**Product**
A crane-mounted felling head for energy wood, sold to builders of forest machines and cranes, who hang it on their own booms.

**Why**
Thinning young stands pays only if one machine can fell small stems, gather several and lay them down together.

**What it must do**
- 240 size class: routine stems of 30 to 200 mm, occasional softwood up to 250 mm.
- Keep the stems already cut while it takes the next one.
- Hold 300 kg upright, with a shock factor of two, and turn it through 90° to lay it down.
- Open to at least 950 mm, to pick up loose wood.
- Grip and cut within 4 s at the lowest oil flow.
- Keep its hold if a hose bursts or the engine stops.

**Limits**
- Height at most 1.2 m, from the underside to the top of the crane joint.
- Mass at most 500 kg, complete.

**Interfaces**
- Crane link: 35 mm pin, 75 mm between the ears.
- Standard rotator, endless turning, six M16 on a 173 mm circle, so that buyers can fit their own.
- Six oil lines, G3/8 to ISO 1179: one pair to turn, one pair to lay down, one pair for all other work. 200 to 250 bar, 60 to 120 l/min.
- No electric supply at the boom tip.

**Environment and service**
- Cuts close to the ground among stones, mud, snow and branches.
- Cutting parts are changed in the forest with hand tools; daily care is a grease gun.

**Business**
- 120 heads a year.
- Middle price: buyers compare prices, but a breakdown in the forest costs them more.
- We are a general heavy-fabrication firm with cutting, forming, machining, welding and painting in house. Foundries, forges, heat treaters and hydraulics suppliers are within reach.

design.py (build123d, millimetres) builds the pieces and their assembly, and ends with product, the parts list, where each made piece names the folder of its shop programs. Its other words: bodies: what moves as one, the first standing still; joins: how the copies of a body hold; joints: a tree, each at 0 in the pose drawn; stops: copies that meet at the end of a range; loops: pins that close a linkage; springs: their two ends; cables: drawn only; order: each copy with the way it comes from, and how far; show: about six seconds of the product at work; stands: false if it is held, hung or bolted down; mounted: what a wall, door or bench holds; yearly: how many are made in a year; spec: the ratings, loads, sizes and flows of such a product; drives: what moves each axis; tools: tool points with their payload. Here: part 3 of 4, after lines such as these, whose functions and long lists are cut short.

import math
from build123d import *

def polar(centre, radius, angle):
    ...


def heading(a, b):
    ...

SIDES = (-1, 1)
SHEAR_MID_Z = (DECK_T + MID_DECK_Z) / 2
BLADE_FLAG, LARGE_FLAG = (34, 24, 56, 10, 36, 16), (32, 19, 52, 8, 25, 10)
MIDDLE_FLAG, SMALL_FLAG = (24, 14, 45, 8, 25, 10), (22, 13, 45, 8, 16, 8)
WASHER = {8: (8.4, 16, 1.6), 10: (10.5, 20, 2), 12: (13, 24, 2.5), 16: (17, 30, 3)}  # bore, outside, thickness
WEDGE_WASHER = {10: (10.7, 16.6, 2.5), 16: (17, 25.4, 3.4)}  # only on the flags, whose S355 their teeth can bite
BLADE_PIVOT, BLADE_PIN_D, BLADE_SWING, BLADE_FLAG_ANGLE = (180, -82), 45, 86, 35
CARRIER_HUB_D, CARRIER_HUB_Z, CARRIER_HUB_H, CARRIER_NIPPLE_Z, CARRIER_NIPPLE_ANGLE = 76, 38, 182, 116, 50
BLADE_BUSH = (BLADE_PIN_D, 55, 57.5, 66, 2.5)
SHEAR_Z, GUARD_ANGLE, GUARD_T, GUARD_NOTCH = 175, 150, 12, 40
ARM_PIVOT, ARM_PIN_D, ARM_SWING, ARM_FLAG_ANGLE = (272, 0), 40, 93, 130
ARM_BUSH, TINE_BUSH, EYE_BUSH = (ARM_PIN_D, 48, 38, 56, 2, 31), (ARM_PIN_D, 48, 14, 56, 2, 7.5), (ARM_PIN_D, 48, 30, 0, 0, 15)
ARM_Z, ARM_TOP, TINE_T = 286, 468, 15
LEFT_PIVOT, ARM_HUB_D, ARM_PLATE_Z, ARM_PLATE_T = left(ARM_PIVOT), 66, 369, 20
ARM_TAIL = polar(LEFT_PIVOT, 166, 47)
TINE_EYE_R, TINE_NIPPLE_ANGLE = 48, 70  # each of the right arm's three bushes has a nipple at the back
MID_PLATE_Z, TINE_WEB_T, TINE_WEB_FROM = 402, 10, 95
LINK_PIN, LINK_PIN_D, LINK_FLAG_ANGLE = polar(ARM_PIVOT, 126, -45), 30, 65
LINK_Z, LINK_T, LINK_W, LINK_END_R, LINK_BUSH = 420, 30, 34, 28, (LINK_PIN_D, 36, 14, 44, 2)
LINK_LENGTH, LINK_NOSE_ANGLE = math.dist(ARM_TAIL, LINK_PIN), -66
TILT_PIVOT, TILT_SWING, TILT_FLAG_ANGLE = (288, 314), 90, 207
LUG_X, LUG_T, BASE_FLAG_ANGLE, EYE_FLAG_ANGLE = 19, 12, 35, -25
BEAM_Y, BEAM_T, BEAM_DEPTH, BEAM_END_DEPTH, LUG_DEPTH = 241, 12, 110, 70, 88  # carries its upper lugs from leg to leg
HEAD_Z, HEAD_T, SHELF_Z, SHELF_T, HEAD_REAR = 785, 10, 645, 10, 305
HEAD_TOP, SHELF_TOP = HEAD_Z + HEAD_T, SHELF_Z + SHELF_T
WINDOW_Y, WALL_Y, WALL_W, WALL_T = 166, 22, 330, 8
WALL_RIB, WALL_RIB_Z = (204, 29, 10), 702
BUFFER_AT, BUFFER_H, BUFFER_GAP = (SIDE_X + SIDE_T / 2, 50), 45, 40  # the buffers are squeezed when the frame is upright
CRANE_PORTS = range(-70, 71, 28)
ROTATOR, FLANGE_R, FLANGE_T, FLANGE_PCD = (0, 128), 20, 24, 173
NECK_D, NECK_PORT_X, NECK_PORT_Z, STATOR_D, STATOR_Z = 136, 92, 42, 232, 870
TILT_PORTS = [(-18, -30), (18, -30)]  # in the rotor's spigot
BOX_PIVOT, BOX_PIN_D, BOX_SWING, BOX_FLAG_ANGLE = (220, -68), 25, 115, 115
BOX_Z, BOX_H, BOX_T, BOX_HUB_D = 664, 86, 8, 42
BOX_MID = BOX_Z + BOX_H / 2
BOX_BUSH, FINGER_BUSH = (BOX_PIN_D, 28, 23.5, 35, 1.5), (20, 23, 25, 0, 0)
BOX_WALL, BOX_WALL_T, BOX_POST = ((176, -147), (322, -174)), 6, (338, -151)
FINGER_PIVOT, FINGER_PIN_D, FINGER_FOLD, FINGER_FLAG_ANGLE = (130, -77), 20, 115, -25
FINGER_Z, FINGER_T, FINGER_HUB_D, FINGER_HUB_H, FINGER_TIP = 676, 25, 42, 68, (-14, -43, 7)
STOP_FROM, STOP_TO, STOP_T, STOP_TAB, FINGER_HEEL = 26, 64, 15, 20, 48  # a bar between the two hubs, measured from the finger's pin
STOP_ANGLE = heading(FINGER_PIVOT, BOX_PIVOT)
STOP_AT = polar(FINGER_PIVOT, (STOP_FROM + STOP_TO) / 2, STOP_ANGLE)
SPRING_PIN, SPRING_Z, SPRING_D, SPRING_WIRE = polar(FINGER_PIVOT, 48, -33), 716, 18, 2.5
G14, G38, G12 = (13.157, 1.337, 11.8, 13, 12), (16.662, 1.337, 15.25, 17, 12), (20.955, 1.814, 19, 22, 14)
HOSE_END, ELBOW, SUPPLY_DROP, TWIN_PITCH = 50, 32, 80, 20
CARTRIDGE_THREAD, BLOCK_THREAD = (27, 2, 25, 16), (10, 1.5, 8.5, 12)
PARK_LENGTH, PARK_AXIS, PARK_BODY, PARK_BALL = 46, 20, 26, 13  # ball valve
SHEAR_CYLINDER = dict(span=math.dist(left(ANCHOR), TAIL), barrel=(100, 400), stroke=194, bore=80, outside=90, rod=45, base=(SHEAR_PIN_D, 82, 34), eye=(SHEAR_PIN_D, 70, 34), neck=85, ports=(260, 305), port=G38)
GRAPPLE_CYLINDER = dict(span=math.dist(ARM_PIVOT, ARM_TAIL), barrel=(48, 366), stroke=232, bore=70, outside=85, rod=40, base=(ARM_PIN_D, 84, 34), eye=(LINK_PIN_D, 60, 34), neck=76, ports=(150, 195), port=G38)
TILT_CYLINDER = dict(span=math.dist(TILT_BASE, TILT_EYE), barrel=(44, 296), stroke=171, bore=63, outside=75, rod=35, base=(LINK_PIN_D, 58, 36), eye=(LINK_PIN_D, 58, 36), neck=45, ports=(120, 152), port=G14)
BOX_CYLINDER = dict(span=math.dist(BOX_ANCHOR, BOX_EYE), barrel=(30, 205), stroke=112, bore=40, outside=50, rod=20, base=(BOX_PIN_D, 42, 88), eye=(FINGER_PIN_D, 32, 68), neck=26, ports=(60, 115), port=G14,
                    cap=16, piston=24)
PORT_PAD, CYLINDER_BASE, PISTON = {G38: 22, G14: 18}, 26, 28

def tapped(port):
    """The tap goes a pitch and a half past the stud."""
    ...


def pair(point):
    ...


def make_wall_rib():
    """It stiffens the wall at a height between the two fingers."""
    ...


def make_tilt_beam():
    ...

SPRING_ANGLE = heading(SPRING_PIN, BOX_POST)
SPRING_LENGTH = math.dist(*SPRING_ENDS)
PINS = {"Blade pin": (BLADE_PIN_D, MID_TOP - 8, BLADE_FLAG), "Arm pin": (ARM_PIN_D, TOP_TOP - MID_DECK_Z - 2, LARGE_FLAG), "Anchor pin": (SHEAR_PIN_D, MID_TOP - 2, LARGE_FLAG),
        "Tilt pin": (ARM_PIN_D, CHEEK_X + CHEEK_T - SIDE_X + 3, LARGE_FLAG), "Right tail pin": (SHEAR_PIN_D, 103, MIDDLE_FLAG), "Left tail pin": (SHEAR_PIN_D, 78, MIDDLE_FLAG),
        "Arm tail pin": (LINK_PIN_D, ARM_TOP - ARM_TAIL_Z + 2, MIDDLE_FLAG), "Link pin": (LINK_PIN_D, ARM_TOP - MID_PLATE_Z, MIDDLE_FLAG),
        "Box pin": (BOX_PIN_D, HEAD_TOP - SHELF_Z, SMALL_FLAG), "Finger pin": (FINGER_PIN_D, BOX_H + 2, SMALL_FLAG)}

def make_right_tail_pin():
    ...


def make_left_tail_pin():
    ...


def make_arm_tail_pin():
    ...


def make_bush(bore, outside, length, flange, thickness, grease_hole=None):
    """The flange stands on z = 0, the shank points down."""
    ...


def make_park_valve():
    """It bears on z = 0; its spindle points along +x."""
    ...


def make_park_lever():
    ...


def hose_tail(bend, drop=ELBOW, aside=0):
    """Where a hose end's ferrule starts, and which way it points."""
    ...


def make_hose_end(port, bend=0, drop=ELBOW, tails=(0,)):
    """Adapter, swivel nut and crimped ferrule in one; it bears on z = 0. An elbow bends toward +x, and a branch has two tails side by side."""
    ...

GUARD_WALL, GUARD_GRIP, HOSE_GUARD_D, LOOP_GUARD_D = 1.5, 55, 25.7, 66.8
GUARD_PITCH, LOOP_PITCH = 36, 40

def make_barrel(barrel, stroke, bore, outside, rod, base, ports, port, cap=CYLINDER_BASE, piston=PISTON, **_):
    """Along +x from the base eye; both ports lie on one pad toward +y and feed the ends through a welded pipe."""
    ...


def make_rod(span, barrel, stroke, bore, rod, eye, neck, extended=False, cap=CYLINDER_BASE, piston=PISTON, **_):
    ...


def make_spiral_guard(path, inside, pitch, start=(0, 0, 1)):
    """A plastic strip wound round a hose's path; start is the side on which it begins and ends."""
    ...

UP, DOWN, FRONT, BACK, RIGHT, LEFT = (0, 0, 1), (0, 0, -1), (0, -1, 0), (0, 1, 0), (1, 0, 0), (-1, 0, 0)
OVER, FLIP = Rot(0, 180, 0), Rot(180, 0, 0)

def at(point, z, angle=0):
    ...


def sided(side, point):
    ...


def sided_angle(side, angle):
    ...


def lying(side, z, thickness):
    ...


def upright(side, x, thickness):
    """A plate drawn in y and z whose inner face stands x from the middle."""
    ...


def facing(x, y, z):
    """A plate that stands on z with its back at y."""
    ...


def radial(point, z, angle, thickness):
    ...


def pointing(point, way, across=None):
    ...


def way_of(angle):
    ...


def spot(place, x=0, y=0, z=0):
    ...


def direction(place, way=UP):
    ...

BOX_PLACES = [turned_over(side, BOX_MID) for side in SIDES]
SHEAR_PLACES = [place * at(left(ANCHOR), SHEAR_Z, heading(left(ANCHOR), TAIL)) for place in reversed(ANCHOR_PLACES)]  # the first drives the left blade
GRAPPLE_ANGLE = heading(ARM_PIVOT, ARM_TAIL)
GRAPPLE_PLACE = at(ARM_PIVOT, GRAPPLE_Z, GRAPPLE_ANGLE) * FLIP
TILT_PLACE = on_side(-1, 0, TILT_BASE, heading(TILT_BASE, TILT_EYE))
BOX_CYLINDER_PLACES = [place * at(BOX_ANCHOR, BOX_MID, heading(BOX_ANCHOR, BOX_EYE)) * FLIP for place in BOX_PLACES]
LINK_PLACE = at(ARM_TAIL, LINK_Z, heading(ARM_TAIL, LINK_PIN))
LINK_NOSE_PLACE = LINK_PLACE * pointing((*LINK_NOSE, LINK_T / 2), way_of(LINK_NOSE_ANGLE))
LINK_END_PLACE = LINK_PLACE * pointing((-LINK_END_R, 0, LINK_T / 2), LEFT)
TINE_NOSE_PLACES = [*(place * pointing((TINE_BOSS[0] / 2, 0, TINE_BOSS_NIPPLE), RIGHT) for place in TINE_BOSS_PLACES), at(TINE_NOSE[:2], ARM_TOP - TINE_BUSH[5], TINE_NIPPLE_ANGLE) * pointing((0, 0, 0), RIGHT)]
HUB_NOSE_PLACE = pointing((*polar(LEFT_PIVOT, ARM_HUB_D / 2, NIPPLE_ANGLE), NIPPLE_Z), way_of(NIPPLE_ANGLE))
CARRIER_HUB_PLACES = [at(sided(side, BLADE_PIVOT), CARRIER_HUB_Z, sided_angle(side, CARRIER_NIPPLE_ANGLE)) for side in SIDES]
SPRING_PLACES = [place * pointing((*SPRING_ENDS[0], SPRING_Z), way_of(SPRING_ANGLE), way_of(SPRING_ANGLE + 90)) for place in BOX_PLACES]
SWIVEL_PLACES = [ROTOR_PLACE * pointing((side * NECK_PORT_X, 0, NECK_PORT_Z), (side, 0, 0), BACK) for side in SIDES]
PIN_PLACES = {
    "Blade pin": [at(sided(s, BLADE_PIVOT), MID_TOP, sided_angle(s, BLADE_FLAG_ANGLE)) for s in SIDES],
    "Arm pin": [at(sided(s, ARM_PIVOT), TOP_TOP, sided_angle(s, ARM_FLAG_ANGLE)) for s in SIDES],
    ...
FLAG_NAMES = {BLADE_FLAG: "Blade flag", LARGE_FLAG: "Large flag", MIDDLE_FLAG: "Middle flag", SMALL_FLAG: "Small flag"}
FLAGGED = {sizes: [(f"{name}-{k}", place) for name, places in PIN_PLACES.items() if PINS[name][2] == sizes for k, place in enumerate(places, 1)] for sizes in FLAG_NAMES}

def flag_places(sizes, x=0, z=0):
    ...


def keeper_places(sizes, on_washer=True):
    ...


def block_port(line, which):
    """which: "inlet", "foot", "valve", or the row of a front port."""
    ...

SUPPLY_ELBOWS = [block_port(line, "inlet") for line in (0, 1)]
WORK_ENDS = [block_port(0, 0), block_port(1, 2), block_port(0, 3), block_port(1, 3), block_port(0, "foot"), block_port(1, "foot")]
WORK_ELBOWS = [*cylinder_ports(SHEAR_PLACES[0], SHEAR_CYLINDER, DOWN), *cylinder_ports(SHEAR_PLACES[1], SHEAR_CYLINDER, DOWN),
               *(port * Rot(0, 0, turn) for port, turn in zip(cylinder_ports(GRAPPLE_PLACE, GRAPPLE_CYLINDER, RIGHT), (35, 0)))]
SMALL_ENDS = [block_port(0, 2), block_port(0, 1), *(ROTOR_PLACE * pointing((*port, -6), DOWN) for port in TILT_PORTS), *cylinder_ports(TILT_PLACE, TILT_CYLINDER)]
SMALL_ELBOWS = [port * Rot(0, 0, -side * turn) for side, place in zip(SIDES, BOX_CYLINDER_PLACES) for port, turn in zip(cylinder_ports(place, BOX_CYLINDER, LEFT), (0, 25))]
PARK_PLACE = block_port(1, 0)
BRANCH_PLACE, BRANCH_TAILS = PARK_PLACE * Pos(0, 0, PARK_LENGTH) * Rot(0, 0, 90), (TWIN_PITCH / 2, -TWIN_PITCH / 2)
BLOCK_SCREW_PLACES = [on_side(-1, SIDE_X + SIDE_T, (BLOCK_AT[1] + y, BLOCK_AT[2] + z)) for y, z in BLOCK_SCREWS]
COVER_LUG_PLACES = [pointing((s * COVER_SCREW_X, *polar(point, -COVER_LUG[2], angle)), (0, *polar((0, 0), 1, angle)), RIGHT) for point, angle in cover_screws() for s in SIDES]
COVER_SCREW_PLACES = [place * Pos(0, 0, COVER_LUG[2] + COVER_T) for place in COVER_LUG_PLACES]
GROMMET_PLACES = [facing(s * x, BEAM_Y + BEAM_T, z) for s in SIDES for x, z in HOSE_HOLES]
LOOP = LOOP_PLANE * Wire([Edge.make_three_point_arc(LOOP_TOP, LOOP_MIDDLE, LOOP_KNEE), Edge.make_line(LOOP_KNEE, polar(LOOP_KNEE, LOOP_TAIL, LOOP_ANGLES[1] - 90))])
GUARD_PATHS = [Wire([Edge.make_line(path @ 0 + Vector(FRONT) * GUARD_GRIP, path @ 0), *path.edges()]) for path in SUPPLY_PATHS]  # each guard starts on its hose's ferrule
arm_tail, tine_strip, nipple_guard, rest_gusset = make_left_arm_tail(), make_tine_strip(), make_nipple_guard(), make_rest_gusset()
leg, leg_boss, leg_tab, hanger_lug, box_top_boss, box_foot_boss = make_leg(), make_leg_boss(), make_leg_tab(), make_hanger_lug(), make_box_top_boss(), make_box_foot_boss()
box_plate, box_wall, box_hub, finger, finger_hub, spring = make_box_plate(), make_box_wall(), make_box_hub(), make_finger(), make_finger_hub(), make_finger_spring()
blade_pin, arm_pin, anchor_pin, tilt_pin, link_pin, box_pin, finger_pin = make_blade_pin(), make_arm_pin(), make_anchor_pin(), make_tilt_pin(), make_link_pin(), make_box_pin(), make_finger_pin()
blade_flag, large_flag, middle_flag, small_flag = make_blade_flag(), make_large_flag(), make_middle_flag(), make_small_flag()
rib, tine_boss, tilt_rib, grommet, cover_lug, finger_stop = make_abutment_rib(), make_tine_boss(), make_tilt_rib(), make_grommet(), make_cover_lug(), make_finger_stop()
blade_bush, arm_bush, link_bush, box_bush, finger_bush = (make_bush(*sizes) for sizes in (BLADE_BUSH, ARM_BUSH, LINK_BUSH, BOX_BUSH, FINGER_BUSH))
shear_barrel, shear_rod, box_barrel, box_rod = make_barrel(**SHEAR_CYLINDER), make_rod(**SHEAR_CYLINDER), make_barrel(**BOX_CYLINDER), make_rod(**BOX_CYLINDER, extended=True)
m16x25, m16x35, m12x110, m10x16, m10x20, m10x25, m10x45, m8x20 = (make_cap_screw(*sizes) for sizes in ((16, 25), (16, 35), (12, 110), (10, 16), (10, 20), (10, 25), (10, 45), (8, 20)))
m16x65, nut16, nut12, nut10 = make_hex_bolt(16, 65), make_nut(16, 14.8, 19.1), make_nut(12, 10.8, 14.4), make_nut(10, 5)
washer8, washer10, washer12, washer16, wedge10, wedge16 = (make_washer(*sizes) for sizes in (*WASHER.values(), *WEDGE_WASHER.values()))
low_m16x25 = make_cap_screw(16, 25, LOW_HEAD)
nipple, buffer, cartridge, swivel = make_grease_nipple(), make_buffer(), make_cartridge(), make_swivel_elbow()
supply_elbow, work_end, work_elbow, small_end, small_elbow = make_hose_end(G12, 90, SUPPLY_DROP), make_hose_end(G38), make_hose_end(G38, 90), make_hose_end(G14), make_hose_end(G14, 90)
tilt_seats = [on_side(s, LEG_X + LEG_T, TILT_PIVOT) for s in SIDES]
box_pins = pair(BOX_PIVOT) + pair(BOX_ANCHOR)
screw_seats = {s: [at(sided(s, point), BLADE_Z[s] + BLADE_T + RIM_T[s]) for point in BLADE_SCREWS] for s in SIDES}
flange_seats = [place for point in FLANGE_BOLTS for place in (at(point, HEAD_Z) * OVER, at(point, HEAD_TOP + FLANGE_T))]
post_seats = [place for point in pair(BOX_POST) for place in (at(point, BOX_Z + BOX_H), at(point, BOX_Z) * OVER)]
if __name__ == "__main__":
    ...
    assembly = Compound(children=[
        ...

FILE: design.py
        at((0, WALL_Y - WALL_T), WALL_RIB_Z, 180) * make_wall_rib(),  # Wall rib-1
        *[upright(s, LUG_X, LUG_T) * hanger_lug for s in SIDES],  # Hanger lug
        facing(0, BEAM_Y + BEAM_T, 0) * make_tilt_beam(),  # Tilt beam-1
        *[upright(s, LUG_X, LUG_T) * tilt_rib for s in SIDES],  # Tilt rib
        *[at(point, HEAD_Z) * OVER * box_top_boss for point in box_pins],  # Box top boss
        *[at(point, SHELF_TOP) * box_foot_boss for point in box_pins],  # Box foot boss
        *[lying(s, z, BOX_T) * box_plate for s in SIDES for z in (BOX_Z, BOX_Z + BOX_H - BOX_T)],  # Box plate
        *[place * at([(a + b) / 2 for a, b in zip(*BOX_WALL)], BOX_Z + BOX_T, heading(*BOX_WALL)) * facing(0, BOX_WALL_T, 0) * box_wall for place in BOX_PLACES],  # Box wall
        *[place * radial(STOP_AT, BOX_Z + BOX_T, STOP_ANGLE, STOP_T) * finger_stop for place in BOX_PLACES],  # Finger stop
        *[at(point, BOX_Z) * box_hub for point in pair(BOX_PIVOT)],  # Box hub
        *[place * Pos(0, 0, FINGER_Z) * finger for place in BOX_PLACES],  # Finger
        *[at(point, BOX_MID - FINGER_HUB_H / 2) * finger_hub for point in pair(FINGER_PIVOT)],  # Finger hub
        *[place * spring for place in SPRING_PLACES],  # Finger spring
        *[place * blade_pin for place in PIN_PLACES["Blade pin"]],  # Blade pin
        *[place * arm_pin for place in PIN_PLACES["Arm pin"]],  # Arm pin
        *[place * anchor_pin for place in PIN_PLACES["Anchor pin"]],  # Anchor pin
        *[place * tilt_pin for place in PIN_PLACES["Tilt pin"]],  # Tilt pin
        PIN_PLACES["Right tail pin"][0] * make_right_tail_pin(),  # Right tail pin-1
        PIN_PLACES["Left tail pin"][0] * make_left_tail_pin(),  # Left tail pin-1
        PIN_PLACES["Arm tail pin"][0] * make_arm_tail_pin(),  # Arm tail pin-1
        *[place * link_pin for place in PIN_PLACES["Link pin"]],  # Link pin
        *[place * box_pin for place in PIN_PLACES["Box pin"]],  # Box pin
        *[place * finger_pin for place in PIN_PLACES["Finger pin"]],  # Finger pin
        *[place * blade_flag for place in flag_places(BLADE_FLAG)],  # Blade flag
        *[place * large_flag for place in flag_places(LARGE_FLAG)],  # Large flag
        *[place * middle_flag for place in flag_places(MIDDLE_FLAG)],  # Middle flag
        *[place * small_flag for place in flag_places(SMALL_FLAG)],  # Small flag
        *[place * Pos(0, 0, LARGE_FLAG[3]) * nipple_guard for place in PIN_PLACES["Tilt pin"]],  # Tilt nipple guard
        *[place * wedge16 for place in keeper_places(BLADE_FLAG, False)],  # Blade flag washer
        *[place * wedge10 for place in keeper_places(LARGE_FLAG, False)],  # Large flag washer
        *[place * wedge10 for place in keeper_places(MIDDLE_FLAG, False)],  # Middle flag washer
        *[place * washer8 for place in keeper_places(SMALL_FLAG, False)],  # Small flag washer
        *[place * low_m16x25 for place in keeper_places(BLADE_FLAG)],  # Blade flag screw
        *[place * m10x20 for place in keeper_places(LARGE_FLAG)],  # Large flag screw
        *[place * m10x20 for place in keeper_places(MIDDLE_FLAG)],  # Middle flag screw
        *[place * m8x20 for place in keeper_places(SMALL_FLAG)],  # Small flag screw
        *[place * washer16 for s in SIDES for place in screw_seats[s]],  # Blade washer
        *[place * Pos(0, 0, WASHER[16][2]) * m16x35 for place in screw_seats[-1]],  # Left blade screw
        *[place * Pos(0, 0, WASHER[16][2]) * m16x25 for place in screw_seats[1]],  # Right blade screw
        *[place * end * blade_bush for place in CARRIER_HUB_PLACES for end in (OVER, Pos(0, 0, CARRIER_HUB_H))],  # Blade bush
        *[place * arm_bush for place in (at(LEFT_PIVOT, ARM_Z) * OVER, at(LEFT_PIVOT, ARM_TOP), at(ARM_PIVOT, ARM_Z, TINE_NIPPLE_ANGLE) * FLIP, *tilt_seats)],  # Arm bush
        at(ARM_PIVOT, ARM_TOP, TINE_NIPPLE_ANGLE) * make_bush(*TINE_BUSH),  # Tine bush-1
        at(ARM_PIVOT, MID_PLATE_Z - 1, TINE_NIPPLE_ANGLE) * make_bush(*EYE_BUSH),  # Eye bush-1
        *[LINK_PLACE * Pos(x, 0, 0) * end * link_bush for x in (0, LINK_LENGTH) for end in (OVER, Pos(0, 0, LINK_T))],  # Link bush
        *[place * box_bush for point in pair(BOX_PIVOT) for place in (at(point, BOX_Z) * OVER, at(point, BOX_Z + BOX_H))],  # Box bush
        *[at(point, BOX_MID) * end * Pos(0, 0, FINGER_HUB_H / 2 - 1) * finger_bush for point in pair(FINGER_PIVOT) for end in (OVER, Location())],  # Finger bush
        *[place * nipple for place in (HUB_NOSE_PLACE, LINK_NOSE_PLACE, *(p * pointing((CARRIER_HUB_D / 2, 0, CARRIER_NIPPLE_Z), (1, 0, 0)) for p in CARRIER_HUB_PLACES),
                                       *(p * Pos(0, 0, LARGE_FLAG[3]) for p in PIN_PLACES["Tilt pin"]), LINK_END_PLACE, *TINE_NOSE_PLACES)],  # Grease nipple
        *[place * shear_barrel for place in SHEAR_PLACES],  # Shear barrel
        *[place * shear_rod for place in SHEAR_PLACES],  # Shear rod
        GRAPPLE_PLACE * make_barrel(**GRAPPLE_CYLINDER),  # Grapple barrel-1
        GRAPPLE_PLACE * make_rod(**GRAPPLE_CYLINDER),  # Grapple rod-1
        TILT_PLACE * make_barrel(**TILT_CYLINDER),  # Tilt barrel-1
        TILT_PLACE * make_rod(**TILT_CYLINDER, extended=True),  # Tilt rod-1
        *[place * box_barrel for place in BOX_CYLINDER_PLACES],  # Accumulator barrel
        *[place * box_rod for place in BOX_CYLINDER_PLACES],  # Accumulator rod
        *[place * washer16 for place in flange_seats],  # Rotator washer
        *[place * Pos(0, 0, WASHER[16][2]) * m16x65 for place in flange_seats[::2]],  # Rotator bolt
        *[place * Pos(0, 0, WASHER[16][2]) * nut16 for place in flange_seats[1::2]],  # Rotator nut
        *[place * washer12 for place in post_seats],  # Spring post washer
        *[place * Pos(0, 0, WASHER[12][2]) * m12x110 for place in post_seats[::2]],  # Spring post

        *[place * Pos(0, 0, WASHER[12][2]) * nut12 for place in post_seats[1::2]],  # Spring post nut
        *[place * at(SPRING_PIN, FINGER_Z + 50) * m10x45 for place in BOX_PLACES],  # Spring screw
        *[place * at(SPRING_PIN, FINGER_Z + FINGER_T) * nut10 for place in BOX_PLACES],  # Spring screw nut
        *[at(point, SHELF_Z) * OVER * buffer for point in pair(BUFFER_AT)],  # Buffer
        *[place * grommet for place in GROMMET_PLACES],  # Grommet
        *[place * washer10 for place in BLOCK_SCREW_PLACES],  # Block washer
        *[place * Pos(0, 0, WASHER[10][2]) * m10x25 for place in BLOCK_SCREW_PLACES],  # Block screw
        *[place * washer10 for place in COVER_SCREW_PLACES],  # Cover washer
        *[place * Pos(0, 0, WASHER[10][2]) * m10x16 for place in COVER_SCREW_PLACES],  # Cover screw
        *[block_port(line, "valve") * cartridge for line in (0, 1)],  # Sequence valve
        PARK_PLACE * make_park_valve(),  # Park valve-1
        PARK_PLACE * make_park_lever(),  # Park lever-1
        BRANCH_PLACE * make_hose_end(G14, 90, tails=BRANCH_TAILS),  # Branch elbow-1
        *[place * swivel for place in SWIVEL_PLACES],  # Swivel elbow
        *[place * supply_elbow for place in SUPPLY_ELBOWS],  # Supply hose elbow
        *[place * work_end for place in WORK_ENDS],  # Work hose end
        *[place * work_elbow for place in WORK_ELBOWS],  # Work hose elbow
        *[place * small_end for place in SMALL_ENDS],  # Small hose end
        *[place * small_elbow for place in SMALL_ELBOWS],  # Small hose elbow
        Location() * make_spiral_guard(GUARD_PATHS[0], HOSE_GUARD_D, GUARD_PITCH),  # Left hose guard-1
        Location() * make_spiral_guard(GUARD_PATHS[1], HOSE_GUARD_D, GUARD_PITCH),  # Right hose guard-1
        Location() * make_spiral_guard(LOOP, LOOP_GUARD_D, LOOP_PITCH, (-1, 0, -0.5)),  # Loop guard-1
    ])


# ---------------------------------------------------------------- the product
YELLOW, BLACK = "#ecd200 paint", "#17181a paint"
PLATE, WEAR_PLATE = "structural steel S355", "wear steel 450 HB"
COUNTS = {"Bottom deck": 1, "Middle deck": 1, "Top deck": 1, "Side plate": 2, "Cheek": 2, "Centre post": 1, "Side post": 1, "Abutment backing": 1, "Upper abutment": 1, "Lower abutment": 1,
          "Blade boss": 4, "Arm top boss": 2, "Arm foot boss": 2, "Long anchor boss": 2, "Short anchor boss": 2, "Anchor sleeve": 2, "Anchor post": 2, "Anchor plate": 2, "Eye guard": 2, "Anchor web": 1,
          "Right anchor web": 1, "Abutment rib": 2, "Cross tube": 1, "Tube cap": 2, "Frame lug": 2, "Cover lug": 6, "Boss tie": 4}
FRAME = [f"{name}-{k}" for name, count in COUNTS.items() for k in range(1, count + 1)]


def c(name, *numbers):
    return [f"{name}-{k}" for k in numbers]


def first(name, count):
    return c(name, *range(1, count + 1))


def made(name, finish=YELLOW, material=PLATE, folder=None):
    return {name: {"folder": folder or name.lower().replace(" ", "_"), "material": material, "finish": finish}}


def thread(male, d, pitch, start, end):
    return {"male": male, "d": d, "pitch": pitch, "from": list(start), "to": list(end)}


def stub(port):
    return [thread(True, port[0], port[1], (0, 0, 0), (0, 0, -port[-1]))]


def cylinder_pieces(name, sizes, extra, grams):
    mouth, title = sizes["outside"] / 2 + PORT_PAD[sizes["port"]], "hydraulic cylinder {bore}/{rod} x {stroke}, 250 bar, ".format(**sizes) + extra
    return {f"{name} barrel": {"bought": title, "finish": BLACK, "material": "steel", "grams": grams[0],
                               "threads": [thread(False, *sizes["port"][:2], (x, mouth, 0), (x, mouth - tapped(sizes["port"]), 0)) for x in sizes["ports"]]},
            f"{name} rod": {"bought": title, "finish": "chrome", "material": "steel", "grams": grams[1]}}


def bush(sizes, steel=True):
    kind = "case-hardened steel bush with grease grooves" if steel else "wrapped bronze bush with graphite pockets"
    return {"bought": f"{'flanged ' * bool(sizes[3])}{kind} {sizes[0]} x {sizes[1]} x {sizes[2] + sizes[4]:g}", "finish": "steel" if steel else "bronze", "material": "steel" if steel else "phosphor bronze"}


def fitting(title, port, grams):
    return {"bought": title, "finish": "zinc steel", "material": "steel", "grams": grams, "threads": stub(port)}


def screw(title, finish="blackened steel"):
    return {"bought": title, "finish": finish}


def wedge_washer(d, grams):
    return {"bought": "wedge-lock washer pair M{}, {} x {} x {}".format(d, *WEDGE_WASHER[d]), "finish": "zinc steel", "material": "steel", "grams": grams}


LOCKED = " class 8.8 with locking patch"
ROTATOR_UNIT = "rotator with hydraulic vane motor 6 t 1.6 kNm 250 bar, flange 6 x M16 on 173"
PARK_UNIT = "ball valve G1/4 male to female, 350 bar, with lever"
PIECES = {}
for _name in (*COUNTS, "Left carrier top", "Carrier collar", "Arm collar", "Tail ring", "Blade backing", "Left arm hub", "Link spacer", "Nipple guard", "Tine boss", "Tine post", "Tine web",
              "Stem rest", "Rest gusset", "Hose shield", "Leg boss", "Leg tab", "Shelf", "Hanger wall", "Wall rib", "Hanger lug", "Tilt rib", "Box top boss", "Box foot boss", "Finger hub"):
    PIECES |= made(_name)
for _name in ("Upper abutment", "Lower abutment", "Left arm plate", "Left arm strip", "Grip rib", "Upper tine", "Lower tine", "Tine strip", "Finger"):
    PIECES |= made(_name, material=WEAR_PLATE)
for _name in ("Bottom deck", "Middle deck", "Side plate", "Anchor web", "Right anchor web", "Boss tie", "Top plate", "Leg", "Tilt beam", "Carrier plate", "Carrier web", "Right carrier top", "Left carrier foot",
              "Left rim", "Right rim", "Left arm tail", "Left arm gusset", "Tine middle plate", "Timing link"):
    PIECES |= made(_name, material=WEAR_PLATE)
PIECES |= made("Carrier hub", material="alloy steel 42CrMo4")
for _name in ("Box plate", "Box wall", "Box hub", "Finger stop", *FLAG_NAMES.values()):
    PIECES |= made(_name, BLACK)
for _name in PINS:
    PIECES |= made(_name, "blackened steel", "alloy steel 42CrMo4")
PIECES |= made("Tilt nipple guard", BLACK, folder="nipple_guard") | made("Rear cover", BLACK, "steel DC01") | made("Valve block", "blackened steel")
PIECES |= made("Left blade", "steel", WEAR_PLATE) | made("Right blade", "steel", WEAR_PLATE)
PIECES |= made("Finger spring", "blackened steel", "spring steel")
PIECES |= cylinder_pieces("Shear", SHEAR_CYLINDER, "greased eyes", (7200, 6300))
PIECES |= cylinder_pieces("Grapple", GRAPPLE_CYLINDER, "greased eyes, with pilot-operated check valve", (7000, 4600))
PIECES |= cylinder_pieces("Tilt", TILT_CYLINDER, "greased eyes, with load-holding valve", (4800, 3100))
PIECES |= cylinder_pieces("Accumulator", BOX_CYLINDER, "bushed eyes, with double pilot-operated check valve", (2500, 950))
PIECES |= {
    "Rotator stator": {"bought": ROTATOR_UNIT, "finish": BLACK, "material": "steel", "grams": 22000,
                       "threads": [thread(False, *G38[:2], (x, 110, 120), (x, 110 - tapped(G38), 120)) for x in CRANE_PORTS]},
    "Rotator rotor": {"bought": ROTATOR_UNIT, "finish": BLACK, "material": "steel", "grams": 16000, "threads": [
        *(thread(False, *G12[:2], (s * NECK_PORT_X, 0, NECK_PORT_Z), (s * (NECK_PORT_X - tapped(G12)), 0, NECK_PORT_Z)) for s in SIDES),
        *(thread(False, *G14[:2], (*port, -6), (*port, tapped(G14) - 6)) for port in TILT_PORTS)]},
    "Blade bush": bush(BLADE_BUSH), "Arm bush": bush(ARM_BUSH), "Tine bush": bush(TINE_BUSH), "Eye bush": bush(EYE_BUSH), "Link bush": bush(LINK_BUSH),
    "Box bush": bush(BOX_BUSH, steel=False), "Finger bush": bush(FINGER_BUSH, steel=False),
    "Blade flag washer": wedge_washer(16, 7), "Large flag washer": wedge_washer(10, 2), "Middle flag washer": wedge_washer(10, 2), "Small flag washer": screw("ISO7089 M8", "zinc steel"),
    "Block washer": screw("ISO7089 M10", "zinc steel"), "Cover washer": screw("ISO7089 M10"),
    "Large flag screw": screw("ISO4762 M10x20"), "Middle flag screw": screw("ISO4762 M10x20"), "Small flag screw": screw("ISO4762 M8x20" + LOCKED),
    "Block screw": screw("ISO4762 M10x25" + LOCKED), "Cover screw": screw("ISO4762 M10x16" + LOCKED),
    # The M16 screws take the whole thickness of blade and deck; in the blade that thread outlasts the screw. The rims are left bare under the washers and on the blades' seats
    "Left blade screw": screw("ISO4762 M16x35 class 10.9 with locking patch"), "Right blade screw": screw("ISO4762 M16x25 class 10.9 with locking patch"), "Blade washer": screw("ISO7089 M16 300 HV", "zinc steel"),
    "Blade flag screw": {"bought": "low-head socket screw DIN 6912 M16 x 25", "finish": "blackened steel", "material": "steel", "grams": 62, "threads": stub((16, 2, 25))},
    "Grommet": {"bought": "rubber grommet 22 x 32 for a wall of 12", "finish": "black rubber", "material": "rubber NBR", "grams": 12},
    "Rotator bolt": screw("ISO4017 M16x65 class 10.9"), "Rotator washer": screw("ISO7089 M16 300 HV"),
    "Rotator nut": {"bought": "full-height self-locking nut ISO 7040 M16 class 10", "finish": "blackened steel", "material": "steel", "grams": 37, "threads": [thread(False, 16, 2, (0, 0, 0), (0, 0, 19.1))]},
    "Spring post": screw("ISO4762 M12x110"), "Spring post washer": screw("ISO7089 M12"), "Spring post nut": screw("ISO7040 M12"),
    "Spring screw": screw("ISO4762 M10x45", "zinc steel"), "Spring screw nut": screw("ISO4035 M10", "zinc steel"),
    "Grease nipple": {"bought": "grease nipple DIN 71412 A M8 x 1", "finish": "zinc steel", "material": "steel", "grams": 5, "threads": stub((8, 1, 6))},
    "Buffer": {"bought": "conical rubber buffer 40 x 45 with M10 stud", "finish": "black rubber", "material": "rubber NR", "grams": 75, "threads": stub((10, 1.5, 10))},
    "Sequence valve": {"bought": "air-vented sequence valve cartridge with bypass check, M27 x 2, 120 l/min, 250 bar", "finish": "zinc steel", "material": "steel", "grams": 300, "threads": stub(CARTRIDGE_THREAD)},
    "Park valve": fitting(PARK_UNIT, G14, 190) | {"threads": [*stub(G14), thread(False, *G14[:2], (0, 0, PARK_LENGTH), (0, 0, PARK_LENGTH - tapped(G14)))]},
    "Park lever": {"bought": PARK_UNIT, "finish": "zinc steel", "material": "steel", "grams": 40}, "Branch elbow": fitting("branch elbow with two hose ends DN6 and adapter G1/4", G14, 150),
    "Swivel elbow": fitting("swivel elbow G1/2 with hose end DN12", G12, 420), "Supply hose elbow": fitting("long hose elbow DN12 with adapter G1/2", G12, 240),
    "Work hose end": fitting("hose end DN10 with adapter G3/8", G38, 95), "Work hose elbow": fitting("hose elbow DN10 with adapter G3/8", G38, 130),
    "Small hose end": fitting("hose end DN6 with adapter G1/4", G14, 60), "Small hose elbow": fitting("hose elbow DN6 with adapter G1/4", G14, 80),
    **{name: {"bought": f"spiral hose guard {size}", "finish": "#1c1e22 plastic", "material": "HDPE", "grams": grams, "flexible": True}
       for name, size, grams in (("Left hose guard", "26/29 x 630", 70), ("Right hose guard", "26/29 x 800", 90), ("Loop guard", "67/70 x 330", 95))}}


def keeper(pin_name):
    """A pin's flag, and the washer and screw that hold the flag."""
    for sizes, flagged in FLAGGED.items():
        for k, (name, _) in enumerate(flagged, 1):
            if name == pin_name:
                return [f"{FLAG_NAMES[sizes]}{piece}-{k}" for piece in ("", " washer", " screw")]


def pinned(*pins):
    return [copy for name in pins for copy in (name, *keeper(name))]


def joined(how, base, *others):
    return [[other, base, how] for other in others]


def own(name, k, count):
    """The k-th lot of count copies."""
    return c(name, *range(count * (k - 1) + 1, count * k + 1))


HANDS = {1: "left", 2: "right"}
HANGER = ["Top plate-1", "Stem rest-1", *first("Rest gusset", 2), "Hose shield-1", "Shelf-1", "Hanger wall-1", "Wall rib-1", *first("Leg", 2), *first("Leg boss", 2), *first("Leg tab", 2), *first("Hanger lug", 2), "Tilt beam-1", *first("Tilt rib", 2),
          *first("Box top boss", 4), *first("Box foot boss", 4)]
CARRIERS = {k: [f"Carrier hub-{k}", f"Carrier plate-{k}", f"Carrier web-{k}", f"{hand.title()} carrier top-1", f"{hand.title()} rim-1", f"Blade backing-{k}",
                *(["Left carrier foot-1", "Carrier collar-1"] if k == 1 else first("Tail ring", 2))] for k, hand in HANDS.items()}
LEFT_ARM = ["Left arm hub-1", "Left arm plate-1", "Left arm strip-1", "Grip rib-1", *first("Left arm tail", 2), "Link spacer-1", "Arm collar-1", "Left arm gusset-1", "Nipple guard-1"]
RIGHT_ARM = ["Upper tine-1", "Lower tine-1", *first("Tine strip", 2), *first("Tine boss", 2), "Tine post-1", "Tine middle plate-1", "Tine web-1"]
BODIES = {
    "stator": ["Rotator stator-1"],
    "hanger": ["Rotator rotor-1", *HANGER, *c("Arm bush", 4, 5), *pinned("Link pin-3", *first("Box pin", 4)), *first("Rotator bolt", 6), *first("Rotator nut", 6), *first("Rotator washer", 12),
               *first("Buffer", 2), *first("Grommet", 4), *first("Swivel elbow", 2), *c("Small hose end", 3, 4), "Left hose guard-1", "Right hose guard-1", "Loop guard-1"],  # the guards bend with their hoses, and the loop unrolls as the frame tilts
    "frame": [*FRAME, "Rear cover-1", "Valve block-1", *pinned(*first("Blade pin", 2), *first("Arm pin", 2), *first("Anchor pin", 2), *first("Tilt pin", 2), "Link pin-2"),
              *first("Tilt nipple guard", 2), *c("Grease nipple", 5, 6), *first("Block washer", 4), *first("Block screw", 4), *first("Cover washer", 6), *first("Cover screw", 6), *first("Sequence valve", 2),
              *first("Supply hose elbow", 2), *first("Work hose end", 6), *first("Small hose end", 2), "Park valve-1", "Branch elbow-1"],
    "park lever": ["Park lever-1"],
    "left arm": [*LEFT_ARM, *first("Arm bush", 2), "Grease nipple-1", *pinned("Arm tail pin-1")],
    "right arm": [*RIGHT_ARM, "Arm bush-3", "Tine bush-1", "Eye bush-1", *c("Grease nipple", 8, 9, 10), *pinned("Link pin-1")],
    "link": ["Timing link-1", "Nipple guard-2", *c("Grease nipple", 2, 7), *first("Link bush", 4)],
    "tilt barrel": ["Tilt barrel-1", *c("Small hose end", 5, 6)], "tilt rod": ["Tilt rod-1"],
    "grapple barrel": ["Grapple barrel-1", *c("Work hose elbow", 5, 6)], "grapple rod": ["Grapple rod-1"]}
JOINTS = [{"name": "rotator", "type": "hinge", "on": "stator", "moves": "hanger", "at": [*ROTATOR, STATOR_Z], "axis": UP},
          {"name": "tilt", "type": "hinge", "on": "hanger", "moves": "frame", "at": [0, *TILT_PIVOT], "axis": [1, 0, 0], "range": [0, TILT_SWING]},
          {"name": "grapple", "type": "hinge", "on": "frame", "moves": "left arm", "at": [*LEFT_PIVOT, ARM_PLATE_Z], "axis": UP, "range": [0, ARM_SWING]},
          {"name": "right arm", "type": "hinge", "on": "frame", "moves": "right arm", "at": [*ARM_PIVOT, ARM_PLATE_Z], "axis": DOWN},
          {"name": "link", "type": "hinge", "on": "left arm", "moves": "link", "at": [*ARM_TAIL, LINK_Z + LINK_T / 2], "axis": UP},
          {"name": "park valve", "type": "hinge", "on": "frame", "moves": "park lever", "at": spot(PARK_PLACE, z=PARK_AXIS), "axis": LEFT, "range": [0, 90], "holds_by": ["Park valve-1", "Park lever-1"]}]
LOOPS = [{"between": ["link", "right arm"], "at": [*LINK_PIN, LINK_Z + LINK_T / 2], "axis": UP}]
STOPS, SPRINGS = [], []


def add_cylinder(name, place, sizes, base_on, eye_on):
    JOINTS.append({"name": f"{name} barrel", "type": "hinge", "on": base_on, "moves": f"{name} barrel", "at": spot(place), "axis": direction(place)})
    JOINTS.append({"name": f"{name} stroke", "type": "slide", "on": f"{name} barrel", "moves": f"{name} rod", "at": spot(place, sizes["barrel"][1]), "axis": direction(place, (1, 0, 0))})
    LOOPS.append({"between": [f"{name} rod", eye_on], "at": spot(place, sizes["span"]), "axis": direction(place)})


add_cylinder("tilt", TILT_PLACE, TILT_CYLINDER, "hanger", "frame")
add_cylinder("grapple", GRAPPLE_PLACE, GRAPPLE_CYLINDER, "frame", "left arm")
for (_k, _hand), _side in zip(HANDS.items(), SIDES):
    BODIES |= {f"{_hand} carrier": [*CARRIERS[_k], f"{_hand.title()} blade-1", *first(f"{_hand.title()} blade screw", 7), *own("Blade washer", _k, 7), *own("Blade bush", _k, 2), f"Grease nipple-{_k + 2}", *pinned(f"{_hand.title()} tail pin-1")],
               f"{_hand} shear barrel": [f"Shear barrel-{_k}", *own("Work hose elbow", _k, 2)], f"{_hand} shear rod": [f"Shear rod-{_k}"],
               f"{_hand} box": [*own("Box plate", _k, 2), *own("Box bush", _k, 2), *own("Spring post washer", _k, 2), *pinned(*c("Finger pin", _k, _k + 2)), *(f"{name}-{_k}" for name in ("Box wall", "Box hub", "Finger stop", "Spring post", "Spring post nut", "Finger spring"))],
               f"{_hand} finger": [*own("Finger bush", _k, 2), *(f"{name}-{_k}" for name in ("Finger", "Finger hub", "Spring screw", "Spring screw nut"))],
               f"{_hand} accumulator barrel": [f"Accumulator barrel-{_k}", *own("Small hose elbow", _k, 2)], f"{_hand} accumulator rod": [f"Accumulator rod-{_k}"]}
    JOINTS += [{"name": f"{_hand} blade", "type": "hinge", "on": "frame", "moves": f"{_hand} carrier", "at": [*sided(_side, BLADE_PIVOT), SHEAR_MID_Z], "axis": [0, 0, -_side], "range": [0, BLADE_SWING]},
               {"name": f"{_hand} accumulator", "type": "hinge", "on": "hanger", "moves": f"{_hand} box", "at": [*sided(_side, BOX_PIVOT), BOX_MID], "axis": [0, 0, _side], "range": [0, BOX_SWING]},
               {"name": f"{_hand} finger", "type": "hinge", "on": f"{_hand} box", "moves": f"{_hand} finger", "at": [*sided(_side, FINGER_PIVOT), BOX_MID], "axis": [0, 0, -_side], "range": [0, FINGER_FOLD],
                "after": {f"{_hand} accumulator": BOX_SWING}}]
    STOPS += [{"joint": f"{_hand} finger", "at": end, "between": [f"Finger-{_k}", f"Finger stop-{_k}"]} for end in (0, FINGER_FOLD)]
    SPRINGS.append({"copy": f"Finger spring-{_k}", "from": [f"{_hand} finger", spot(SPRING_PLACES[_k - 1])], "to": [f"{_hand} box", spot(SPRING_PLACES[_k - 1], z=SPRING_LENGTH)]})
    add_cylinder(f"{_hand} shear", SHEAR_PLACES[_k - 1], SHEAR_CYLINDER, "frame", f"{_hand} carrier")
    add_cylinder(f"{_hand} accumulator", BOX_CYLINDER_PLACES[_k - 1], BOX_CYLINDER, "hanger", f"{_hand} box")

JOINS = [  # MAG fillet welds; the spigots of the bosses are welded in a chamfer and dressed flush
    *joined("weld", "Bottom deck-1", *first("Side plate", 2), *first("Cheek", 2), "Abutment backing-1", "Lower abutment-1", *first("Blade boss", 2), "Anchor sleeve-1", "Long anchor boss-2",
            *first("Anchor post", 2), "Anchor web-1", "Eye guard-2", *first("Abutment rib", 2), *first("Frame lug", 2)),
    *joined("weld", "Side plate-1", *c("Cover lug", 1, 3, 5)), *joined("weld", "Side plate-2", *c("Cover lug", 2, 4, 6)),
    *joined("weld", "Middle deck-1", *first("Side plate", 2), *first("Cheek", 2), "Abutment backing-1", "Upper abutment-1", *c("Blade boss", 3, 4), "Anchor sleeve-2", "Long anchor boss-1",
            *first("Anchor post", 2), "Eye guard-1", *first("Arm foot boss", 2), "Centre post-1", "Side post-1", "Right anchor web-1", *first("Abutment rib", 2)),
    *joined("weld", "Top deck-1", *first("Side plate", 2), *first("Arm top boss", 2), "Centre post-1", "Side post-1"),
    *joined("weld", "Abutment backing-1", "Upper abutment-1", "Lower abutment-1", *first("Abutment rib", 2)), *joined("weld", "Cross tube-1", *first("Tube cap", 2), *first("Side plate", 2), *first("Frame lug", 2)),
    *([f"Boss tie-{k}", other, "weld"] for k, (deck, abutment) in enumerate([("Bottom", "Lower")] * 2 + [("Middle", "Upper")] * 2, 1)
      for other in (f"{deck} deck-1", f"{abutment} abutment-1", "Abutment backing-1", f"Blade boss-{k}")),
    *joined("weld", "Anchor web-1", "Side plate-1", "Anchor sleeve-1"), *joined("weld", "Right anchor web-1", "Side plate-2", "Anchor sleeve-2"),
    *joined("clamp", "Swivel elbow-1", "Left hose guard-1"), *joined("clamp", "Swivel elbow-2", "Right hose guard-1"),  # the spirals grip by their own spring, with no screw
    *joined("weld", "Stem rest-1", *first("Rest gusset", 2)),
    *joined("weld", "Top plate-1", "Stem rest-1", *first("Rest gusset", 2), "Hose shield-1", "Hanger wall-1", *first("Leg", 2), "Tilt beam-1", *first("Hanger lug", 2), *first("Tilt rib", 2), *first("Box top boss", 4)),
    *joined("weld", "Tilt beam-1", *first("Leg", 2), *first("Hanger lug", 2), *first("Tilt rib", 2)),
    *joined("weld", "Shelf-1", "Hanger wall-1", *first("Leg", 2), *first("Box foot boss", 4)), *joined("weld", "Hanger wall-1", "Wall rib-1"),
    *joined("weld", "Left arm hub-1", "Left arm plate-1", *first("Left arm tail", 2), "Left arm gusset-1", "Nipple guard-1"),
    *joined("weld", "Left arm plate-1", "Left arm strip-1", "Link spacer-1", "Left arm gusset-1"), *joined("weld", "Arm collar-1", "Left arm plate-1", "Left arm tail-1"),
    *joined("weld", "Left arm strip-1", "Grip rib-1"), *joined("weld", "Carrier collar-1", "Carrier plate-1", "Left carrier foot-1"),
    *joined("weld", "Lower tine-1", "Tine strip-1", "Tine boss-1", "Tine post-1", "Tine web-1"),
    *joined("weld", "Upper tine-1", "Tine strip-2", "Tine post-1"),
    *joined("weld", "Tine middle plate-1", "Tine boss-2", "Tine post-1", "Tine web-1"),
    *joined("weld", "Timing link-1", "Nipple guard-2"), *joined("weld", "Carrier hub-1", "Left carrier foot-1"),
    *joined("weld", "Carrier plate-2", "Tail ring-1"), *joined("weld", "Right carrier top-1", "Tail ring-2"),
    *([keeper(name)[0], name, "weld"] for flagged in FLAGGED.values() for name, _ in flagged),  # in the spigot's bevel, from the flag's outer face
    *joined("press", "Left arm hub-1", *first("Arm bush", 2)), *joined("press", "Tine boss-1", "Arm bush-3"), *joined("press", "Tine boss-2", "Eye bush-1"),
    *joined("press", "Upper tine-1", "Tine bush-1"), *joined("press", "Timing link-1", *first("Link bush", 4))]
for _k, _hand in HANDS.items():
    JOINS += [*joined("weld", f"Anchor plate-{_k}", *(f"{name}-{_k}" for name in ("Short anchor boss", "Anchor sleeve", "Anchor post", "Eye guard"))),
              *joined("weld", f"Leg-{_k}", f"Leg boss-{_k}", f"Leg tab-{_k}"), *joined("press", f"Leg boss-{_k}", f"Arm bush-{_k + 3}"),
              *joined("weld", keeper(f"Tilt pin-{_k}")[0], f"Tilt nipple guard-{_k}"),
              *joined("weld", f"Carrier hub-{_k}", *CARRIERS[_k][1:5]), *joined("weld", f"{_hand.title()} rim-1", f"Carrier web-{_k}", f"Blade backing-{_k}"),
              *joined("weld", f"Carrier web-{_k}", f"{_hand.title()} carrier top-1", f"Carrier plate-{_k}"), *joined("press", f"Carrier hub-{_k}", *own("Blade bush", _k, 2)),
              *joined("weld", f"Box hub-{_k}", *own("Box plate", _k, 2)), *joined("weld", f"Box wall-{_k}", *own("Box plate", _k, 2)), *joined("press", f"Box hub-{_k}", *own("Box bush", _k, 2)),
              *joined("weld", f"Finger stop-{_k}", *own("Box plate", _k, 2)), *joined("weld", f"Finger hub-{_k}", f"Finger-{_k}"), *joined("press", f"Finger hub-{_k}", *own("Finger bush", _k, 2))]


# Order of assembly: the weldments in their jigs, then the head from the shear upward
def put(copies, way=UP, travel=40):
    return {"put": copies if isinstance(copies, list) else [copies], "from": list(way), "travel": travel}


def move(length, angle):
    return [*polar((0, 0), length, angle), 0]


def group(name, base, *steps):
    return {"group": name, "steps": [{"put": base if isinstance(base, list) else [base]}, *steps]}


def pin_place(name):
    return PIN_PLACES[name[:-2]][int(name[-1]) - 1]


def fit_pin(name, *more, path=None):
    """Flag welded to the pin, the pin pushed home, the flag screwed down."""
    way, (plate, *screws) = direction(pin_place(name)), keeper(name)
    home = {"put": [f"@{name.lower()}"], "path": path} if path else put(f"@{name.lower()}", way, PINS[name[:-2]][1] + 10)
    return [group(name.lower(), name, put(plate, way, 20), *(put(copy, way, 30) for copy in more)), home, *(put(copy, way, 35) for copy in screws)]


def cylinder_group(name, piece, k, ends, places):
    return group(name, [f"{piece} barrel-{k}", f"{piece} rod-{k}"], *(put(copy, direction(place), 20) for copy, place in zip(ends, places)))


ORDER = [
    {"put": ["Bottom deck-1"]},
    put([*first("Blade boss", 2), "Anchor sleeve-1", "Long anchor boss-2", *first("Anchor post", 2), "Abutment backing-1"], UP, 260),
    put(["Anchor web-1", *first("Abutment rib", 2)], UP, 270), put("Lower abutment-1", FRONT, 120), put(first("Boss tie", 2), UP, 260),
    group("left anchor", "Anchor plate-1", put("Short anchor boss-1")), group("right anchor", "Anchor plate-2", put("Short anchor boss-2", DOWN), put("Anchor sleeve-2")),
    put("@left anchor", UP, 140), put("@right anchor", UP, 160),
    group("middle deck", "Middle deck-1", put([*c("Blade boss", 3, 4), "Long anchor boss-1"], DOWN), put(c("Boss tie", 3, 4), DOWN), put(first("Arm foot boss", 2))), put("@middle deck", UP, 80),
    put("Upper abutment-1", FRONT, 120), put("Eye guard-1", way_of(GUARD_ANGLE), 100), put("Eye guard-2", way_of(180 - GUARD_ANGLE), 100),
    put("Right anchor web-1", BACK, 100), put(["Centre post-1", "Side post-1"]),
    group("sides", "Side plate-1", put("Cross tube-1", RIGHT), put("Frame lug-1", RIGHT, 230), put("Frame lug-2", RIGHT, 180), put("Side plate-2", RIGHT), put("Tube cap-1", LEFT), put("Tube cap-2", RIGHT),
          *(put(f"Cover lug-{k}", direction(place)) for k, place in enumerate(COVER_LUG_PLACES, 1))), put("@sides", UP, 520), put(first("Cheek", 2), UP, 300),
    group("top deck", "Top deck-1", put(first("Arm top boss", 2), DOWN)), put("@top deck", FRONT, 400),
    *(step for k, place in enumerate(SHEAR_PLACES, 1) for step in (put([f"Shear barrel-{k}", f"Shear rod-{k}"], direction(place, RIGHT), 950), *fit_pin(f"Anchor pin-{3 - k}"))),
    *({"put": own("Work hose elbow", k, 2), "path": [[20 * v for v in direction(WORK_ELBOWS[2 * k - 1])], [0, 0, 240], [0, 400, 0]]} for k in HANDS)]
for (_k, _hand), _side in zip(HANDS.items(), SIDES):
    _top, _rim = CARRIERS[_k][3:5]
    ORDER += [group(f"{_hand} carrier", f"Carrier hub-{_k}", put(f"Carrier plate-{_k}", UP, 130), put(f"Carrier web-{_k}", UP, 130), put(_rim, way_of(sided_angle(_side, -75)), 120),
                    put(f"Blade backing-{_k}", DOWN, 120), *([put("Carrier collar-1", DOWN, 80), put("Left carrier foot-1", DOWN), put(_top)] if _k == 1 else [put("Tail ring-1", UP, 90), put(_top), put("Tail ring-2", LEFT, 90)]),
                    put(f"Blade bush-{2 * _k - 1}", DOWN, 60), put(f"Blade bush-{2 * _k}", UP, 60), put(f"Grease nipple-{_k + 2}", direction(CARRIER_HUB_PLACES[_k - 1], RIGHT), 200)),
              put(f"@{_hand} carrier", way_of(sided_angle(_side, -45)), 400), *fit_pin(f"Blade pin-{_k}", path=[[0, 0, PINS["Blade pin"][1] + 2], [0, -200, 0]]), *fit_pin(f"{_hand.title()} tail pin-1")]
ORDER += [
    group("left arm", "Left arm hub-1", put("Left arm plate-1", UP, 110), put("Arm collar-1", DOWN, 90), put("Left arm tail-1", DOWN, 60), put("Left arm strip-1", UP, 120), put("Grip rib-1", DOWN),
          put(["Link spacer-1", "Left arm gusset-1"], UP, 100), put("Left arm tail-2"),
          put("Nipple guard-1", direction(HUB_NOSE_PLACE), 60), put("Arm bush-1", DOWN, 50), put("Arm bush-2", UP, 50), put("Grease nipple-1", direction(HUB_NOSE_PLACE), 60)),
    group("right arm", "Lower tine-1", put(["Tine boss-1", "Tine post-1"]), put("Tine web-1", UP, 170), group("middle plate", "Tine middle plate-1", put("Tine boss-2", DOWN)), put("@middle plate", UP, 100), put("Upper tine-1"),
          put("Tine strip-1", DOWN, 60), put("Tine strip-2", UP, 60), put("Arm bush-3", DOWN, 50), {"put": ["Eye bush-1"], "path": [[0, 0, 49], move(100, 135)]}, put("Tine bush-1"),
          put(c("Grease nipple", 8, 9, 10), way_of(TINE_NIPPLE_ANGLE))),
    group("link", "Timing link-1", put("Nipple guard-2", direction(LINK_NOSE_PLACE)), put(c("Link bush", 1, 3), DOWN), put(c("Link bush", 2, 4)), put("Grease nipple-2", direction(LINK_NOSE_PLACE)),
          put("Grease nipple-7", direction(LINK_END_PLACE))),
    group("grapple drive", "@left arm", put(["Grapple barrel-1", "Grapple rod-1"], direction(GRAPPLE_PLACE, LEFT), 100), put("@link", direction(LINK_PLACE, RIGHT), 100), *fit_pin("Arm tail pin-1")),
    {"put": ["@grapple drive"], "path": [move(180, GRAPPLE_ANGLE), [0, 0, 30], move(6, GRAPPLE_ANGLE - 90), move(290, GRAPPLE_ANGLE), move(24, GRAPPLE_ANGLE - 90), move(430, GRAPPLE_ANGLE)]},
    *fit_pin("Arm pin-1"), put("@right arm", way_of(-20), 300), *fit_pin("Arm pin-2"), *fit_pin("Link pin-1"), put(c("Work hose elbow", 5, 6), direction(WORK_ELBOWS[5]), 20),
    group("valve block", "Valve block-1", put(first("Sequence valve", 2), BACK, 50), put(first("Supply hose elbow", 2)), put(c("Work hose end", 5, 6), DOWN),
          put(["Park valve-1", "Park lever-1"], FRONT), put([*first("Work hose end", 4), *first("Small hose end", 2), "Branch elbow-1"], FRONT)),
    put("@valve block", BACK, 250), put(first("Block washer", 4), LEFT, 35), put(first("Block screw", 4), LEFT, 35)]
HANGER_STEPS = [
    put(first("Box top boss", 4), DOWN), put("Tilt beam-1", DOWN), put([*first("Hanger lug", 2), *first("Tilt rib", 2)], DOWN, 120), put(["Stem rest-1", "Hose shield-1"]), put(first("Rest gusset", 2), UP, 70),
    *(step for k, side in zip(HANDS, SIDES) for step in (group(f"{HANDS[k]} leg", f"Leg-{k}", put(f"Leg boss-{k}", (-side, 0, 0)), put(f"Leg tab-{k}", BACK)), put(f"@{HANDS[k]} leg", DOWN, 200))),
    group("shelf", "Shelf-1", put(first("Box foot boss", 4)), put("Hanger wall-1"), put("Wall rib-1", FRONT)), put("@shelf", FRONT, 450),
    put("Arm bush-4", LEFT, 50), put("Arm bush-5", RIGHT, 50), put(first("Buffer", 2), DOWN), put(first("Grommet", 4), BACK, 30),
    group("rotator", ["Rotator stator-1", "Rotator rotor-1"], put("Swivel elbow-1", LEFT), put("Swivel elbow-2", RIGHT), put(c("Small hose end", 3, 4), DOWN)), put("@rotator", UP, 120),
    *({"put": [name], "path": [move(80, angle)]} for k, angle in enumerate((30, 90, 150, 210, 270, 300), 1) for name in (f"Rotator washer-{2 * k}", f"Rotator nut-{k}")),
    put(first("Rotator washer", 12)[::2], DOWN, 220), put(first("Rotator bolt", 6), DOWN, 220)]
for (_k, _hand), _side in zip(HANDS.items(), SIDES):
    _near, _far = (UP, DOWN) if _side > 0 else (DOWN, UP)
    _lower, _upper = own("Box plate", _k, 2)
    HANGER_STEPS += [
        group(f"{_hand} finger", f"Finger hub-{_k}", put(f"Finger-{_k}", _far), put(f"Finger bush-{2 * _k - 1}", DOWN), put(f"Finger bush-{2 * _k}"),
              put(f"Spring screw nut-{_k}", _near), put(f"Finger spring-{_k}", _near, 50), put(f"Spring screw-{_k}", _near, 55)),
        group(f"{_hand} accumulator", f"Box hub-{_k}", put(_lower, DOWN), put([f"Box wall-{_k}", f"Finger stop-{_k}"], UP, 90), put(_upper), put(f"Box bush-{2 * _k - 1}", DOWN), put(f"Box bush-{2 * _k}"),
              {"put": [f"@{_hand} finger"], "path": [move(38, sided_angle(_side, STOP_ANGLE + 181)), move(230, sided_angle(_side, SPRING_ANGLE + 180))]}, *fit_pin(f"Finger pin-{_k}"),
              put(f"Spring post washer-{2 * _k - 1}"), put(f"Spring post-{_k}", UP, 120), put(f"Spring post washer-{2 * _k}", DOWN), put(f"Spring post nut-{_k}", DOWN),
              put([f"Accumulator barrel-{_k}", f"Accumulator rod-{_k}"], way_of(sided_angle(_side, 20)), 200), *fit_pin(f"Finger pin-{_k + 2}")),
        put(f"@{_hand} accumulator", direction(BOX_CYLINDER_PLACES[_k - 1], RIGHT), 450), *fit_pin(f"Box pin-{_k}"), *fit_pin(f"Box pin-{_k + 2}"),
        {"put": own("Small hose elbow", _k, 2), "path": [[20 * v for v in direction(SMALL_ELBOWS[2 * _k - 1])], [-42 * _side, -10, 0], [0, 0, -250]]}]
HANGER_STEPS += [cylinder_group("tilt cylinder", "Tilt", 1, c("Small hose end", 5, 6), SMALL_ENDS[4:]), put("@tilt cylinder", BACK, 200), *fit_pin("Link pin-3")]
ORDER += [group("hanger", "Top plate-1", *HANGER_STEPS), put("@hanger", UP, 450),
          *(step for k in HANDS for step in fit_pin(f"Tilt pin-{k}", f"Tilt nipple guard-{k}", f"Grease nipple-{k + 4}")), *fit_pin("Link pin-2"),
          *({"put": [f"{name} guard-1"], "in_place": "wound"} for name in ("Left hose", "Right hose", "Loop")),
          put("Rear cover-1", BACK, 220), *(put(f"Cover {piece}-{k}", direction(place), 25) for k, place in enumerate(COVER_SCREW_PLACES, 1) for piece in ("washer", "screw")),
          *(step for side, (k, hand) in zip(SIDES, HANDS.items())
            for step in (put(f"{hand.title()} blade-1", way_of(sided_angle(side, -85)), 260), put(own("Blade washer", k, 7), UP, 20), put(first(f"{hand.title()} blade screw", 7), UP, 40)))]


# The head has no electrics. The crane gives 60 to 120 l/min at 200 to 250 bar through six lines to the pad of the rotator's stator.
# Two turn the rotator. Two pass through it to the tilt cylinder, whose load-holding valve keeps the frame up.
# Line A (close) goes straight to the grapple; from 140 bar its sequence valve also closes the blades and feeds the rod sides of the accumulator, which draws its fingers out of the bundle.
# Until then the accumulator cylinders' own check valves hold the bundle, although line B is open to tank; they also hold it if a blue hose bursts.
# Line B (open) first feeds the accumulator's cap sides and closes it round the bundle, while the grapple cylinder's check valve keeps the grip; from 180 bar its sequence valve opens that check, the grapple and the blades.
# The sequence valves' springs are vented, so the full pressure passes once they open; oil returns through their bypass checks.
# With the frame tilted down the bundle lies outside the accumulator, so line B drops it. Shutting the park valve leaves the accumulator open, for thick stems, loading, and setting a stem down upright.
# All hoses are SAE 100R19, 280 bar, which may bend to radii of 50 (DN6), 65 (DN10) and 90 (DN12). Their lengths keep them above that through every stroke;
# at full tilt the loop unrolls into the gap of 100 between the shelf and the rear cover.
# The head stops, held by trapped oil, when the crane's valve centres or the carrier's stop button is pressed.
def outlet(body, place, bend=0, way=1, **more):
    """Where a hose leaves (way 1) or enters (way -1) its end fitting."""
    tail = place * hose_tail(bend, **more)
    return [body, spot(tail, z=HOSE_END), [way * v for v in direction(tail)]]

def station(body, point, way):
    return [body, [round(v, 1) for v in point], [round(v, 3) for v in Vector(way).normalized()]]


def stations(body, *ways):
    return [station(body, *way) for way in ways]


def hose(port, *through, finish="black rubber"):
    return {"d": port[3], "finish": finish, "through": list(through)}


BLUE = "#1f7fc4 plastic"
LINE_A = [outlet("frame", end) for end in SMALL_ENDS[:2]]  # behind line A's sequence valve
LINE_B = [outlet("frame", BRANCH_PLACE, 90, aside=aside) for aside in BRANCH_TAILS]  # from line B's supply gallery, through the park valve
LEFT_CAP, LEFT_ROD, RIGHT_CAP, RIGHT_ROD = range(4)  # the accumulator cylinders' elbows, and the grommets behind them
# Each blue line: its outlet on the block, its elbow, its way over the block to the loop, and its way from the loop to the tilt beam
BLUE_LINES = [(LINE_A[0], LEFT_ROD, [((-149, 218, 412), (-0.1, 0, 1)), ((-154, 324, 512), (0, 1, 0.1)), ((-145, 436, 507), (0.15, 1, 0.1))], [((-120, 415, 784), (0.45, -1, -0.2))]),
              (LINE_A[1], RIGHT_ROD, [((-146, 236, 420), UP), ((-131, 330, 505), (0.15, 1, 0)), ((-121, 440, 496), (0, 1, 0.05))], [((-117, 484, 798), (0.8, -1, -0.12)), ((20, 378, 771), (0.85, -1, -0.25))]),
              (LINE_B[0], LEFT_CAP, [((-110, 359, 511), (0, 1, 0.15)), ((-116, 446, 513), (-0.05, 1, 0.1))], [((-109, 426, 767), (0.4, -1, -0.4))]),
              (LINE_B[1], RIGHT_CAP, [((-92, 362, 507), (0, 1, 0.15)), ((-98, 450, 509), (-0.1, 1, 0.1))], [((-104, 490, 787), (0.7, -1, -0.2)), ((3, 391, 738), (0.9, -1, -0.45))])]
